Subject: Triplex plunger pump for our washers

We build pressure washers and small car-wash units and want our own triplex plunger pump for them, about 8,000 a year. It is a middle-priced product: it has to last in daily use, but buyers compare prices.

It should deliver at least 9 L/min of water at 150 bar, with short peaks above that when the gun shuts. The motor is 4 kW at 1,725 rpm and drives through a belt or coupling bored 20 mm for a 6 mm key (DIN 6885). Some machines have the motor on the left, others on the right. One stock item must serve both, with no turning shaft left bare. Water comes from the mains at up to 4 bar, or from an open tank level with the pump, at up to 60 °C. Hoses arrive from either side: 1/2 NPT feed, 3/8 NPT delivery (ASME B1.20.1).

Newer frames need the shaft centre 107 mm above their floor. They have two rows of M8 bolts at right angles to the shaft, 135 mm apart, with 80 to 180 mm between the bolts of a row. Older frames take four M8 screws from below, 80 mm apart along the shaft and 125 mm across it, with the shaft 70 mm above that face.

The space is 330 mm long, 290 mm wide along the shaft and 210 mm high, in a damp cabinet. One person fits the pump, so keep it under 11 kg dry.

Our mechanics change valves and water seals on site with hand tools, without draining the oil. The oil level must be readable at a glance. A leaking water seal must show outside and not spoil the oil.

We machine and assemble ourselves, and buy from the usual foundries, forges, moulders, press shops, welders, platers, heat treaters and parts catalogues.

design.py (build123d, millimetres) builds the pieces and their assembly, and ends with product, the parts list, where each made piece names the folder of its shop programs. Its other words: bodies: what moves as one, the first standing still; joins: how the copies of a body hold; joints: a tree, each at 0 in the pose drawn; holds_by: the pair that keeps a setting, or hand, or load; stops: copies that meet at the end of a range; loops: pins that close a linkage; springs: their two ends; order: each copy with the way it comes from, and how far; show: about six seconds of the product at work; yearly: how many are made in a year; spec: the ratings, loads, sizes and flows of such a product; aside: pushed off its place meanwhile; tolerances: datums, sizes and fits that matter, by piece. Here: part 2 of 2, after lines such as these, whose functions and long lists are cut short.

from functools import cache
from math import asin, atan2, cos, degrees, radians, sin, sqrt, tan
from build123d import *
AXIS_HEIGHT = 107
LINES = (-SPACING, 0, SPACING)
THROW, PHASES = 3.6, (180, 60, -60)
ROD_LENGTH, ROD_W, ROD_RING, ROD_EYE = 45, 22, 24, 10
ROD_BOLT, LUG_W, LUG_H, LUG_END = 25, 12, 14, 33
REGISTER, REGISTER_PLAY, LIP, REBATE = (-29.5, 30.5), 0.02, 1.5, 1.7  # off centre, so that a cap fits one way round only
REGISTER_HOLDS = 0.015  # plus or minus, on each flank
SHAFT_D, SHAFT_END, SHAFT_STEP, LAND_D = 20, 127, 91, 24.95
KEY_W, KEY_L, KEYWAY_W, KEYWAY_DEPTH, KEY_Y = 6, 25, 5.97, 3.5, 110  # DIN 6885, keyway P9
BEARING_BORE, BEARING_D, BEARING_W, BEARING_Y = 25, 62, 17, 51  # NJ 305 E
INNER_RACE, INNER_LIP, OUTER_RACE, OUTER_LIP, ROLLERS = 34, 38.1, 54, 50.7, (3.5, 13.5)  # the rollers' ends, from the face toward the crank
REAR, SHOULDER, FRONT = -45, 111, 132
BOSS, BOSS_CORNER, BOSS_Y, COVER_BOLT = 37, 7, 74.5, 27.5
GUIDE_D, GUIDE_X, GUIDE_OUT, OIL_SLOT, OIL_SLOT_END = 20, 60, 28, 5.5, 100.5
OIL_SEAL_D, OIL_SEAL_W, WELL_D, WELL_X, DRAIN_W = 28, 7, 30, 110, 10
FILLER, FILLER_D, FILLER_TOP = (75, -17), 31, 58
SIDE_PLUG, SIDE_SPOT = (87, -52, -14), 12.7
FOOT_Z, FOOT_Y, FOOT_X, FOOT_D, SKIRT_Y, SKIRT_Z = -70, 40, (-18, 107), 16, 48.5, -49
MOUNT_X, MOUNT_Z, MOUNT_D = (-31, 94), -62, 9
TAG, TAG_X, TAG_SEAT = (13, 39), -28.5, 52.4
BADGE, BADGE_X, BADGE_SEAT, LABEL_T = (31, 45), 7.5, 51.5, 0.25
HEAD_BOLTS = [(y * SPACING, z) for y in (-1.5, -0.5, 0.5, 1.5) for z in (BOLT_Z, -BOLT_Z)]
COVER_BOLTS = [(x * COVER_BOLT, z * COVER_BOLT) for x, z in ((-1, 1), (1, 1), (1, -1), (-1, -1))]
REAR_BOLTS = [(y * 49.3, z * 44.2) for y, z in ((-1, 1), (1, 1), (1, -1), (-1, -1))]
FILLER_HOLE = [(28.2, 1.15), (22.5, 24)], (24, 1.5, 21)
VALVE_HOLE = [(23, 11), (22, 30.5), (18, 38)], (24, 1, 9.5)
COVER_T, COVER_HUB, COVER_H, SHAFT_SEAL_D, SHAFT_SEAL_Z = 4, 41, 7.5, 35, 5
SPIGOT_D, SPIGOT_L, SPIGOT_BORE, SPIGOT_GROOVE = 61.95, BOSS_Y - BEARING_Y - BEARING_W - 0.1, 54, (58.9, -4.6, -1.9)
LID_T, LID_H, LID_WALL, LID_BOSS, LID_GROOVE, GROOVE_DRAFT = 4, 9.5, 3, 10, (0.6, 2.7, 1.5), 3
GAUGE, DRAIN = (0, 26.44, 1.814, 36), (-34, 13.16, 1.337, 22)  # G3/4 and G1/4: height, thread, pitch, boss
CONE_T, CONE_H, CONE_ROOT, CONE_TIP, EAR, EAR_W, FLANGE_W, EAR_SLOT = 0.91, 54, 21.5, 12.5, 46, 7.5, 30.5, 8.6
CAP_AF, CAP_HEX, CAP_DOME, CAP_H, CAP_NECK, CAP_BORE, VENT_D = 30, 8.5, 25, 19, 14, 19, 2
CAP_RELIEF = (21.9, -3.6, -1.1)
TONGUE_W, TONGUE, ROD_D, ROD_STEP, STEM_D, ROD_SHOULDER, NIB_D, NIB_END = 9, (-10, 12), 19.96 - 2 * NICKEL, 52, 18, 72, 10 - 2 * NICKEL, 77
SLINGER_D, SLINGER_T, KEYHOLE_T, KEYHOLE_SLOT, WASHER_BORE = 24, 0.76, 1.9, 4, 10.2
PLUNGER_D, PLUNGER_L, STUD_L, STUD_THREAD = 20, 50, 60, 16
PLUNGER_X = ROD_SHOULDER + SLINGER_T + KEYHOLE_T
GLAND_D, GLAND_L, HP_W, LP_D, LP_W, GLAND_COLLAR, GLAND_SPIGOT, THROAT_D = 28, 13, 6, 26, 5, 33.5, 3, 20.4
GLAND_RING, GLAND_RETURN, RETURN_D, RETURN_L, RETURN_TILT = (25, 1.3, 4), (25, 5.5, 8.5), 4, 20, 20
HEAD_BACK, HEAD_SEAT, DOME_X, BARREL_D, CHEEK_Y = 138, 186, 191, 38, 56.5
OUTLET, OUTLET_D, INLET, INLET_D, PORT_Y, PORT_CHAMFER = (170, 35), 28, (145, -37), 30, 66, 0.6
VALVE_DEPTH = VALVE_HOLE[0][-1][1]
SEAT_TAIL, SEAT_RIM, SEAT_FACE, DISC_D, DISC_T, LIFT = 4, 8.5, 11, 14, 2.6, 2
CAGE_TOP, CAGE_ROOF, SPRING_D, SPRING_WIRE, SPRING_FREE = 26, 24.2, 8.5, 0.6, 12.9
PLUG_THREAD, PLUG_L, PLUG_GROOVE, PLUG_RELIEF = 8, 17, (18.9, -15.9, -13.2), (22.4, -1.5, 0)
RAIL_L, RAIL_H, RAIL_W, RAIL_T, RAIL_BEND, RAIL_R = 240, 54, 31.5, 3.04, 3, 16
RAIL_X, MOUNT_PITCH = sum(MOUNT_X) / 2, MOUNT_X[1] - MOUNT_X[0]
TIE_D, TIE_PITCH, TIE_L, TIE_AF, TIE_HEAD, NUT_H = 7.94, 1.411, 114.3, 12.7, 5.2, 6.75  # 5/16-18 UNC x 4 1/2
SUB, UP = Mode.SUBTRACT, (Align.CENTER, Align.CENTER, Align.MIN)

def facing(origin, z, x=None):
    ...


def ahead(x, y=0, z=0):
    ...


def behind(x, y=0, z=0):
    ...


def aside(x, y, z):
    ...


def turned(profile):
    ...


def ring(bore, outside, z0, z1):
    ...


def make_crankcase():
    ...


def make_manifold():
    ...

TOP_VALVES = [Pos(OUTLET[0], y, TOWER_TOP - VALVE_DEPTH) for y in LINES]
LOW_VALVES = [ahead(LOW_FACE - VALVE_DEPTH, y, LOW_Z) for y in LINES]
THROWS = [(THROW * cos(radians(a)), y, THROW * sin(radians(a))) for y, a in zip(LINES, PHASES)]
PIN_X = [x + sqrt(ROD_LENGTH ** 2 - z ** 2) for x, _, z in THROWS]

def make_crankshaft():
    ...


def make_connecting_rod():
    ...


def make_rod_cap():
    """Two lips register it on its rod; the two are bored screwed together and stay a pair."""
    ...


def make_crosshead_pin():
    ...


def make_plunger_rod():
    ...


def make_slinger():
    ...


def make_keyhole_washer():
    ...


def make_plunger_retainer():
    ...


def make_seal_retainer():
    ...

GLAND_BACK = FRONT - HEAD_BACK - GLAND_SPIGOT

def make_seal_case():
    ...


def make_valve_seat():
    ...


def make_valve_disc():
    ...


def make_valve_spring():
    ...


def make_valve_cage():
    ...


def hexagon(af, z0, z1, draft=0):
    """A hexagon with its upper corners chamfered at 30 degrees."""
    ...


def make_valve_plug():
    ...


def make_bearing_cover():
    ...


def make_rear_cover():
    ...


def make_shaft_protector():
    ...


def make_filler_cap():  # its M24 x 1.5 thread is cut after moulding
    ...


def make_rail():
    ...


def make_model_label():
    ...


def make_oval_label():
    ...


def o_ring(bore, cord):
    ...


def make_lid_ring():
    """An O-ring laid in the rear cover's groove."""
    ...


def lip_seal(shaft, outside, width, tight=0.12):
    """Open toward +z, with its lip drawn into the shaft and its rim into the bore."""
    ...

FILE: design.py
def shank(d, length):
    return turned([(0, -length), (d / 2 - 0.6, -length), (d / 2, 0.6 - length), (d / 2, 0), (0, 0)])


def socket(af, top, depth):
    with BuildPart() as p:
        with BuildSketch(Plane.XY.offset(top)):
            RegularPolygon(af / 2, 6, major_radius=False)
        extrude(amount=-depth)
    return p.part

def cap_screw(d, length, head, key):
    return shank(d, length) + turned([(0, 0), (head / 2, 0), (head / 2, 0.9 * d), (head / 2 - 0.1 * d, d), (0, d)]) - socket(key, d, 0.55 * d)


def hex_bolt(d, length, af, high):
    return shank(d, length) + hexagon(af, 0, high)


def sems_screw(d, af, high):
    """A hexagon screw, 16 long, with a cross recess and captive flat and spring washers."""
    t = d / 5
    with BuildPart() as p:
        add([ring(0, 2 * d, 0, t), ring(0, 1.75 * d, t, 2 * t), Pos(0, 0, 2 * t) * hex_bolt(d, 16, af, high)])
        for plane in (Plane.XZ, Plane.YZ):
            with BuildSketch(plane):
                Polygon((-d / 2, 2 * t + high), (-d / 8, 2 * t + 1.5), (d / 8, 2 * t + 1.5), (d / 2, 2 * t + high), align=None)
        extrude(amount=d / 11, both=True, mode=SUB)
    return p.part


def make_plunger():
    r, top = PLUNGER_D / 2, PLUNGER_L
    return turned([(5.03, 0), (r - 0.3, 0), (r, 0.3), (r, top - 1.5), (r - 0.6, top), (4.9, top), (4.9, top - 1.15), (3.1, top - 1.15), (3.1, 3), (5.03, 3)])


def make_oil_gauge():
    r = GAUGE[1] / 2
    return turned([(r - 3, -9), (r, -9), (r, 0), (17, 0), (17, 3, 1), (10, 5), (0, 5), (0, 2.5), (r - 3, 1.5)]) - [Rot(0, 0, a) * Pos(17, 0, 4) * Box(5, 4, 5) for a in range(0, 360, 90)]


def make_drain_plug():
    return shank(DRAIN[1], 9) + turned([(0, 0), (DRAIN[1] / 2, 0), (DRAIN[1] / 2, 1.15), (8.7, 1.15), (8.7, 0), (10, 0), (10, 2.5), (0, 2.5)]) + hexagon(17, 2.5, 7)


def make_side_plug():
    return shank(8, 8) + turned([(0, 0), (4, 0), (4, 0.76), (5.3, 0.76), (5.3, 0), (6, 0), (6, 3, 0.8), (0, 3)]) - socket(5, 3, 4)


if __name__ == "__main__":
    PUMP = Pos(0, 0, AXIS_HEIGHT) * Rot(0, 0, -90)
    SIDES = (-1, 1)
    up = lambda z: Pos(0, 0, z)
    copies = lambda piece, places, inner=Pos(): [PUMP * place * inner * piece for place in places]
    rods = [Pos(throw) * Rot(0, degrees(asin(throw[2] / ROD_LENGTH)), 0) for throw in THROWS]
    rod_bolts = [rod * behind(-LUG_H, 0, side * ROD_BOLT) for rod in rods for side in SIDES]
    stems = [ahead(x, y) for x, y in zip(PIN_X, LINES)]
    lines = [ahead(0, y) for y in LINES]
    valves = LOW_VALVES + TOP_VALVES
    plugs = [valve * up(VALVE_DEPTH) * Rot(0, 0, 30) for valve in valves]
    covers = [aside(0, side * BOSS_Y, 0) for side in SIDES]
    bearings = [aside(0, side * BEARING_Y, 0) for side in SIDES]
    cover_bolts = [aside(x, side * (BOSS_Y + COVER_T + CONE_T * (side < 0 and x * z < 0)), z) for side in SIDES for x, z in COVER_BOLTS]
    lid = facing((REAR, 0, 0), (-1, 0, 0), (0, -1, 0))
    filler = Pos(*FILLER, FILLER_TOP)
    clamp = SKIRT_Y + RAIL_T
    washer = ring(8.4, 14.8, 0, 2)

    assembly = Compound(children=[
        PUMP * make_crankcase(),  # Crankcase-1
        PUMP * make_crankshaft(),  # Crankshaft-1
        PUMP * ahead(SHAFT_D / 2 - KEYWAY_DEPTH, KEY_Y) * extrude(SlotOverall(KEY_L, KEY_W), KEY_W),  # Key-1
        *copies(ring(BEARING_BORE, INNER_LIP, 0, BEARING_W) - ring(INNER_RACE, BEARING_D, ROLLERS[0] - 0.03, BEARING_W + 1), bearings),  # Bearing inner ring
        *copies(ring(OUTER_LIP, BEARING_D, 0, BEARING_W) + ring(INNER_RACE + 0.06, OUTER_RACE, *ROLLERS), bearings),  # Bearing outer ring
        *copies(make_bearing_cover(), covers),  # Bearing cover
        *copies(o_ring(59, 2), covers, up(sum(SPIGOT_GROOVE[1:]) / 2)),  # Cover O-ring
        *copies(lip_seal(BEARING_BORE, SHAFT_SEAL_D, OIL_SEAL_W), covers, up(SHAFT_SEAL_Z) * Rot(180, 0, 0)),  # Shaft oil seal
        *copies(sems_screw(8, 13, 5.3), cover_bolts),  # Cover screw
        PUMP * covers[0] * up(COVER_T) * Rot(0, 0, -45) * make_shaft_protector(),  # Shaft protector-1
        *copies(make_connecting_rod(), rods),  # Connecting rod
        *copies(make_rod_cap(), rods, Rot(0, 0, 180)),  # Rod cap
        *copies(ring(6.1, 9.9, 0, 1.6), rod_bolts),  # Rod washer
        *copies(cap_screw(6, 25, 10, 5), rod_bolts, up(1.6)),  # Rod screw
        *copies(make_crosshead_pin(), stems, Rot(0, 90, 0)),  # Crosshead pin
        *copies(make_plunger_rod(), stems),  # Plunger rod
        *copies(lip_seal(STEM_D, OIL_SEAL_D, OIL_SEAL_W), lines, up(WELL_X) * Rot(180, 0, 0)),  # Rod oil seal
        *copies(make_slinger(), stems, up(ROD_SHOULDER)),  # Slinger
        *copies(make_keyhole_washer(), stems, up(ROD_SHOULDER + SLINGER_T)),  # Keyhole washer
        *copies(make_plunger(), stems, up(PLUNGER_X)),  # Plunger
        *copies(o_ring(6, 1.5), stems, up(PLUNGER_X + PLUNGER_L - 0.575)),  # Retainer O-ring
        *copies(make_plunger_retainer(), stems, up(PLUNGER_X + PLUNGER_L)),  # Plunger retainer
        *copies(make_seal_retainer(), lines, up(WELL_X) * Rot(0, 0, 45)),  # Seal retainer
        *copies(lip_seal(PLUNGER_D, LP_D, LP_W, 0.35), lines, up(HEAD_BACK + GLAND_BACK)),  # Low-pressure seal
        *copies(make_seal_case(), lines, up(HEAD_BACK)),  # Seal case
        *copies(o_ring(25, 2), lines, up(HEAD_BACK + sum(GLAND_RING[1:]) / 2)),  # Seal case O-ring
        *copies(lip_seal(PLUNGER_D, GLAND_D, HP_W, 0.35), lines, up(HEAD_BACK + GLAND_L)),  # High-pressure seal
        PUMP * make_manifold(),  # Manifold-1
        *copies(cap_screw(8, 70, 13, 6), [ahead(HEAD_SEAT, y, z) for y, z in HEAD_BOLTS]),  # Manifold screw
        *copies(ring(15, 18, 0, 1.2), valves),  # Backup ring
        *copies(o_ring(15, 2), valves, up((SEAT_TAIL + 1.2) / 2)),  # Seat O-ring
        *copies(make_valve_seat(), valves),  # Valve seat
        *copies(make_valve_disc(), valves, up(SEAT_FACE)),  # Valve disc
        *copies(make_valve_spring(), valves, up(SEAT_FACE + DISC_T)),  # Valve spring
        *copies(make_valve_cage(), valves),  # Valve cage
        *copies(make_valve_plug(), plugs),  # Valve plug
        *copies(o_ring(19, 2), plugs, up(sum(PLUG_GROOVE[1:]) / 2)),  # Plug O-ring
        PUMP * lid * make_rear_cover(),  # Rear cover-1
        PUMP * lid * up(LID_GROOVE[2] / 2) * make_lid_ring(),  # Rear cover O-ring-1
        *copies(sems_screw(6, 10, 4), [behind(REAR - LID_T, y, z) for y, z in REAR_BOLTS]),  # Rear screw
        PUMP * lid * up(LID_BOSS) * ring(26.5, 34, 0, 1.8),  # Gauge gasket-1
        PUMP * lid * up(LID_BOSS + 1.5) * make_oil_gauge(),  # Oil gauge-1
        PUMP * lid * Pos(0, DRAIN[0], LID_BOSS) * make_drain_plug(),  # Drain plug-1
        PUMP * lid * Pos(0, DRAIN[0], LID_BOSS + 0.575) * o_ring(13, 1.5),  # Drain O-ring-1
        PUMP * aside(*SIDE_PLUG) * make_side_plug(),  # Side plug-1
        PUMP * aside(*SIDE_PLUG) * up(0.38) * o_ring(8, 1),  # Side plug O-ring-1
        PUMP * filler * Rot(0, 0, 25) * make_filler_cap(),  # Filler cap-1
        PUMP * filler * up(-0.575) * o_ring(24, 1.5),  # Filler O-ring-1
        PUMP * Pos(TAG_X, 0, TAG_SEAT) * make_model_label(),  # Model label-1
        PUMP * Pos(BADGE_X, 0, BADGE_SEAT) * make_oval_label(),  # Oval label-1
        *copies(make_rail(), [Pos(RAIL_X, side * SKIRT_Y, -AXIS_HEIGHT) * Rot(0, 0, 90 - 90 * side) for side in SIDES]),  # Rail
        *copies(hex_bolt(TIE_D, TIE_L, TIE_AF, TIE_HEAD), [aside(x, -clamp, MOUNT_Z) for x in MOUNT_X]),  # Rail bolt
        *copies(washer, [aside(x, clamp, MOUNT_Z) for x in MOUNT_X]),  # Rail washer
        *copies(hexagon(TIE_AF, 0, NUT_H) - ring(0, TIE_D, 0, NUT_H), [aside(x, clamp + 2, MOUNT_Z) for x in MOUNT_X]),  # Rail nut
    ])


def world(x, y, z):
    return [y, -x, z + AXIS_HEIGHT]

def each(name, *numbers):
    return [f"{name}-{n}" for n in numbers]


def made(name, material, finish, **more):
    return {name: {"folder": name.lower().replace(" ", "_"), "material": material, "finish": finish, **more}}


def rubber(name, what):
    return {name: {"bought": what, "material": "rubber NBR", "finish": "black rubber"}}

def thread(d, pitch, start, end):
    return {"male": True, "d": d, "pitch": pitch, "from": [0, 0, start], "to": [0, 0, end]}


def tapped(mouth, sizes):
    d, pitch, depth = sizes[1]
    return {"male": False, "d": d, "pitch": pitch, "from": list(mouth.position), "to": list((mouth * Pos(0, 0, -depth)).position)}


def put(names, way, travel=60, **more):
    return {"put": [names] if isinstance(names, str) else names, "from": way, "travel": travel, **more}


FORE, AFT, NEAR, FAR, TOP = [0, -1, 0], [0, 1, 0], [-1, 0, 0], [1, 0, 0], [0, 0, 1]
THREE, SIX, PAINT = (1, 2, 3), (1, 2, 3, 4, 5, 6), "#5d6066 paint"
VALVES = [(f"{kind} valve {n}", place, way) for kind, places, way in (("inlet", LOW_VALVES, FORE), ("outlet", TOP_VALVES, TOP)) for n, place in zip(THREE, places)]
FEED, LINE = world(INLET[0], 4 - PORT_Y, INLET[1]), world(OUTLET[0], PORT_Y - 4, OUTLET[1])
discs = lambda lift: {name: lift for name, _, _ in VALVES}
on_valve = lambda place, z: world(*(place * Pos(0, 0, z)).position)


def stroke(angle):
    """The crank at an angle, with the valves that the plungers have opened on the way there."""
    pushing = [sin(radians(phase - angle + 30)) > 0 for phase in PHASES]
    lifts = {name: LIFT * (name.startswith("outlet") == pushing[k % 3]) for k, (name, _, _) in enumerate(VALVES)}
    return {"move": {"crank": angle, **lifts}, "seconds": 0.4, "steady": True}


product = {
    "name": "Triplex plunger pump",
    "yearly": 8000,
    "pieces": {
        **made("Crankcase", "aluminium A380", PAINT, threads=[tapped(Pos(*FILLER, FILLER_TOP), FILLER_HOLE)]),
        **made("Bearing cover", "aluminium A380", PAINT),
        **made("Rear cover", "aluminium A380", PAINT),
        **made("Crankshaft", "alloy steel 42CrMo4", "steel"),
        **made("Connecting rod", "aluminium A380", "aluminium"),
        **made("Rod cap", "aluminium A380", "aluminium"),
        **made("Crosshead pin", "alloy steel 42CrMo4", "steel"),
        **made("Plunger rod", "brass C360", "nickel"),
        **made("Slinger", "stainless steel 304", "stainless steel"),
        **made("Keyhole washer", "stainless steel 304", "stainless steel"),
        **made("Plunger retainer", "stainless steel 316", "stainless steel", threads=[thread(6, 1, -STUD_L, STUD_THREAD - STUD_L)]),
        **made("Seal retainer", "acetal (POM)", "white plastic"),
        **made("Seal case", "brass C360", "brass"),
        **made("Manifold", "brass CW617N", "chrome", threads=[tapped(place * Pos(0, 0, VALVE_DEPTH), VALVE_HOLE) for place in LOW_VALVES + TOP_VALVES]),
        **made("Valve seat", "stainless steel 304", "stainless steel"),
        **made("Valve disc", "stainless steel 304", "stainless steel"),
        **made("Valve spring", "stainless steel 304", "stainless steel"),
        **made("Valve cage", "acetal (POM)", "white plastic"),
        **made("Valve plug", "brass CW617N", "chrome", threads=[thread(24, 1, -PLUG_THREAD, PLUG_RELIEF[1])]),
        **made("Filler cap", "PA6-GF30", "#3a3a3c plastic", threads=[thread(24, 1.5, -CAP_NECK, CAP_RELIEF[1])]),
        **made("Shaft protector", "steel DC01", "chrome"),
        **made("Rail", "mild steel S235", "zinc steel"),
        **made("Model label", "PET", "#b4b4b4 plastic"),
        **made("Oval label", "PET", "#b4b4b4 plastic"),
        "Plunger": {"bought": "ground alumina ceramic plunger sleeve 20 x 50", "material": "ceramic", "finish": "white ceramic", "grams": 52},  # fired and ground to drawing by a ceramics works
        "Bearing inner ring": {"bought": "cylindrical roller bearing NJ 305 E, 25 x 62 x 17", "material": "bearing steel 100Cr6", "finish": "steel"},
        "Bearing outer ring": {"bought": "cylindrical roller bearing NJ 305 E, 25 x 62 x 17", "material": "bearing steel 100Cr6", "finish": "steel", "grams": 180},
        "Key": {"bought": "parallel key DIN 6885 A 6 x 6 x 25", "material": "steel C45", "finish": "steel"},
        "Cover screw": {"bought": "hexagon screw M8 x 16 with captive washers", "material": "steel", "finish": "chrome", "threads": [thread(8, 1.25, 0, -12.8)]},
        "Rear screw": {"bought": "hexagon screw M6 x 16 with captive washers", "material": "steel", "finish": "chrome", "threads": [thread(6, 1, 0, -13.6)]},
        "Manifold screw": {"bought": "ISO4762 M8x70", "finish": "chrome"},
        "Rod screw": {"bought": "ISO4762 M6x25"},
        "Rod washer": {"bought": "spring washer DIN 7980 M6", "material": "spring steel", "finish": "steel"},
        "Rail bolt": {"bought": "hexagon bolt 5/16-18 UNC x 4 1/2", "material": "steel", "finish": "zinc steel", "threads": [thread(TIE_D, TIE_PITCH, 22 - TIE_L, -TIE_L)]},
        "Rail washer": {"bought": "split lock washer 5/16", "material": "spring steel", "finish": "zinc steel"},
        "Rail nut": {"bought": "hexagon nut 5/16-18 UNC", "material": "steel", "finish": "zinc steel", "threads": [{**thread(TIE_D, TIE_PITCH, 0, NUT_H), "male": False}]},
        "Oil gauge": {"bought": "oil sight glass G3/4", "material": "PC", "finish": "clear", "threads": [thread(GAUGE[1], GAUGE[2], 0, -9)]},
        "Drain plug": {"bought": "hexagon flange plug G1/4", "material": "steel", "finish": "chrome", "threads": [thread(DRAIN[1], DRAIN[2], 0, -9)]},
        "Side plug": {"bought": "socket plug M8 x 1 with O-ring collar", "material": "steel", "finish": "zinc steel", "threads": [thread(8, 1, 0, -8)]},
        "Backup ring": {"bought": "backup ring 15 x 18 x 1.2", "material": "acetal (POM)", "finish": "white plastic"},
        **rubber("Shaft oil seal", "radial shaft seal NBR 25 x 35 x 7"),
        **rubber("Rod oil seal", "oil seal NBR 18 x 28 x 7"),
        **rubber("Low-pressure seal", "U-cup seal NBR 20 x 26 x 5"),
        **rubber("High-pressure seal", "fabric-backed U-cup seal NBR 20 x 28 x 6"),
        **rubber("Gauge gasket", "flat gasket NBR 26.5 x 34 x 1.8"),
        **rubber("Rear cover O-ring", "O-ring NBR 115 x 2"),
        **rubber("Cover O-ring", "ORING 59x2"),
        **rubber("Seal case O-ring", "ORING 25x2"),
        **rubber("Seat O-ring", "ORING 15x2"),
        **rubber("Plug O-ring", "O-ring NBR 90 Shore A 19 x 2"),
        **rubber("Retainer O-ring", "O-ring NBR 90 Shore A 6 x 1.5"),
        **rubber("Drain O-ring", "ORING 13x1.5"),
        **rubber("Side plug O-ring", "ORING 8x1"),
        **rubber("Filler O-ring", "ORING 24x1.5"),
    },
    "bodies": {
        "frame": ["Crankcase-1"],
        "crank": ["Crankshaft-1", "Key-1", *each("Bearing inner ring", 1, 2)],
        **{f"rod {n}": [f"Connecting rod-{n}", f"Rod cap-{n}", *each("Rod washer", 2 * n - 1, 2 * n), *each("Rod screw", 2 * n - 1, 2 * n)] for n in THREE},
        **{f"plunger {n}": [f"{name}-{n}" for name in ("Plunger rod", "Crosshead pin", "Slinger", "Keyhole washer", "Plunger", "Retainer O-ring", "Plunger retainer")] for n in THREE},
        **{f"disc {n}": [f"Valve disc-{n}"] for n in SIX},
    },
    "joins": [
        ["Key-1", "Crankshaft-1", "press"],
        *[[f"Bearing inner ring-{n}", "Crankshaft-1", "press"] for n in (1, 2)],
        *[[f"Shaft oil seal-{n}", f"Bearing cover-{n}", "press"] for n in (1, 2)],
        *[[f"Rod oil seal-{n}", "Crankcase-1", "press"] for n in THREE],
        *[[f"Crosshead pin-{n}", f"Plunger rod-{n}", "press"] for n in THREE],
        *[[f"Plunger retainer-{n}", f"Plunger rod-{n}", "glue"] for n in THREE],  # thread locker
        *[[f"Valve cage-{n}", f"Valve seat-{n}", "snap"] for n in SIX],
        ["Model label-1", "Crankcase-1", "glue"], ["Oval label-1", "Crankcase-1", "glue"],
    ],
    "joints": [
        {"name": "crank", "type": "hinge", "on": "frame", "moves": "crank", "at": world(0, 0, 0), "axis": FAR},
        *[{"name": f"big end {n}", "type": "hinge", "on": "crank", "moves": f"rod {n}", "at": world(*at), "axis": FAR} for n, at in zip(THREE, THROWS)],
        *[{"name": f"stroke {n}", "type": "slide", "on": "frame", "moves": f"plunger {n}", "at": world(x, y, 0), "axis": FORE,
           "range": [ROD_LENGTH - THROW - x, ROD_LENGTH + THROW - x]} for n, x, y in zip(THREE, PIN_X, LINES)],
        *[{"name": name, "type": "slide", "on": "frame", "moves": f"disc {n}", "at": on_valve(place, SEAT_FACE), "axis": way, "range": [0, LIFT], "holds_by": "load"}
          for n, (name, place, way) in zip(SIX, VALVES)],
    ],
    "loops": [{"between": [f"rod {n}", f"plunger {n}"], "at": world(x, y, 0), "axis": FAR} for n, x, y in zip(THREE, PIN_X, LINES)],
    "stops": [{"joint": name, "at": at, "between": [f"Valve disc-{n}", f"{other}-{n}"]} for n, (name, _, _) in zip(SIX, VALVES) for at, other in ((0, "Valve seat"), (LIFT, "Valve cage"))],
    "springs": [{"copy": f"Valve spring-{n}", "from": ["frame", on_valve(place, CAGE_ROOF)], "to": [f"disc {n}", on_valve(place, SEAT_FACE + DISC_T)]} for n, (_, place, _) in zip(SIX, VALVES)],
    "order": [
        {"put": ["Crankcase-1"]},
        put(each("Rod oil seal", *THREE), FORE, 40),
        *[step for n in THREE for step in (
            {"group": f"rod {n}", "steps": [{"put": [f"Plunger rod-{n}"]}, put(f"Connecting rod-{n}", AFT, 30), put(f"Crosshead pin-{n}", FAR, 35)]},
            put(f"@rod {n}", AFT, 180))],
        {"put": ["Crankshaft-1"], "path": [[0, 11, -2], [62, 0, 0], [0, -4, 2], [150, 0, 0]],
         "aside": {f"{name}-{n}": [0, x + ROD_EYE + 0.2 - GUIDE_X, 0] for n, x in zip(THREE, PIN_X) for name in ("Connecting rod", "Crosshead pin", "Plunger rod")}},
        *[put([f"Bearing inner ring-{n}", f"Bearing outer ring-{n}"], way, 80) for n, way in ((1, NEAR), (2, FAR))],
        *[put(names, [0, sqrt(1 - (z / ROD_LENGTH) ** 2), z / ROD_LENGTH], 60) for n, (_, _, z) in zip(THREE, THROWS)
          for names in (f"Rod cap-{n}", each("Rod washer", 2 * n - 1, 2 * n), each("Rod screw", 2 * n - 1, 2 * n))],
        *[step for n, way, back in ((1, NEAR, FAR), (2, FAR, NEAR)) for step in (
            {"group": f"cover {n}", "steps": [{"put": [f"Bearing cover-{n}"]}, put(f"Shaft oil seal-{n}", back, 20), put(f"Cover O-ring-{n}", back, 20)]},
            put(f"@cover {n}", way, 70))],
        put("Shaft protector-1", NEAR), put(each("Cover screw", 1, 2, 3, 4), NEAR, 70), put(each("Cover screw", 5, 6, 7, 8), FAR, 70),
        {"group": "rear", "steps": [{"put": ["Rear cover-1"]}, put("Rear cover O-ring-1", FORE, 10), put(["Gauge gasket-1", "Drain O-ring-1"], AFT, 10), put(["Oil gauge-1", "Drain plug-1"], AFT, 20)]},
        put("@rear", AFT, 20), put(each("Rear screw", 1, 2, 3, 4), AFT, 30), put("Side plug O-ring-1", NEAR, 30), put("Side plug-1", NEAR, 30),
        *[put(each(name, *THREE), FORE, 80) for name in ("Slinger", "Keyhole washer", "Plunger", "Retainer O-ring", "Plunger retainer", "Seal retainer")],
        {"group": "head", "steps": [
            {"put": ["Manifold-1"]},
            *[step for n, (_, _, way) in zip(SIX, VALVES) for step in (
                {"group": f"valve {n}", "steps": [{"put": [f"Valve seat-{n}"]}, *[put(f"{name}-{n}", way, 20) for name in ("Valve disc", "Valve spring", "Valve cage")],
                                                  put(f"Seat O-ring-{n}", [-v for v in way], 10)]},
                put(f"Backup ring-{n}", way, 45), put(f"@valve {n}", way, 45),
                {"group": f"plug {n}", "steps": [{"put": [f"Valve plug-{n}"]}, put(f"Plug O-ring-{n}", [-v for v in way], 10)]},
                put(f"@plug {n}", way, 25))],
            put(each("High-pressure seal", *THREE), AFT, 40),
            *[step for n in THREE for step in (
                {"group": f"gland {n}", "steps": [{"put": [f"Seal case-{n}"]}, put(f"Low-pressure seal-{n}", AFT, 10), put(f"Seal case O-ring-{n}", FORE, 20)]},
                put(f"@gland {n}", AFT, 30))]]},
        put("@head", FORE, 60), put(each("Manifold screw", *range(1, 9)), FORE, 90),
        put("Rail-1", NEAR, 90), put("Rail-2", FAR, 90), put(each("Rail bolt", 1, 2), NEAR, 130), put(each("Rail washer", 1, 2), FAR, 40), put(each("Rail nut", 1, 2), FAR, 40),
        put("Key-1", FORE, 10), put(["Model label-1", "Oval label-1", "Filler O-ring-1"], TOP, 20), put("Filler cap-1", TOP, 20),
    ],
    "tolerances": {  # both flanks of the register take a finish pass in one set-up
        "Connecting rod": {"features": [{"at": [REBATE / 2, 0, z], "place": REGISTER_HOLDS} for z in REGISTER]},
        "Rod cap": {"features": [{"at": [-LIP / 2, 0, z + side * REGISTER_PLAY], "place": REGISTER_HOLDS} for side, z in zip((-1, 1), REGISTER)]},
    },
    "show": [stroke(angle) for angle in range(60, 901, 60)],
    "spec": {
        "size": [None, None, 184],
        "grams": 9800,
        "mates": [["Manifold-1", "1/2 NPT"], ["Manifold-1", "3/8 NPT"], ["Crankcase-1", "M8"]],  # the installer plugs the unused ports, and adds unloader and relief valve
        "work": [{"drive": "crank", "by": "motor", "out": "stroke 1", "travel": 2 * THROW, "newtons": 5400, "rated": 22000}],  # a 4 kW motor at 1725 rpm
        "loads": [{"joint": "crank", "newton_metres": 20}, {"in": "Manifold-1", "bar": 172}],
        # Feed pressure opens all the valves and runs through a pump at rest; the seated discs hold the line's pressure back
        "flows": [{"of": "water", "bar": 4.1, "in": FEED, "out": LINE, "bore": 8, "open": discs(LIFT)},
                  {"of": "water", "bar": 172, "in": LINE, "out": FEED, "open": discs(LIFT), "shut": discs(0)}],
    },
}
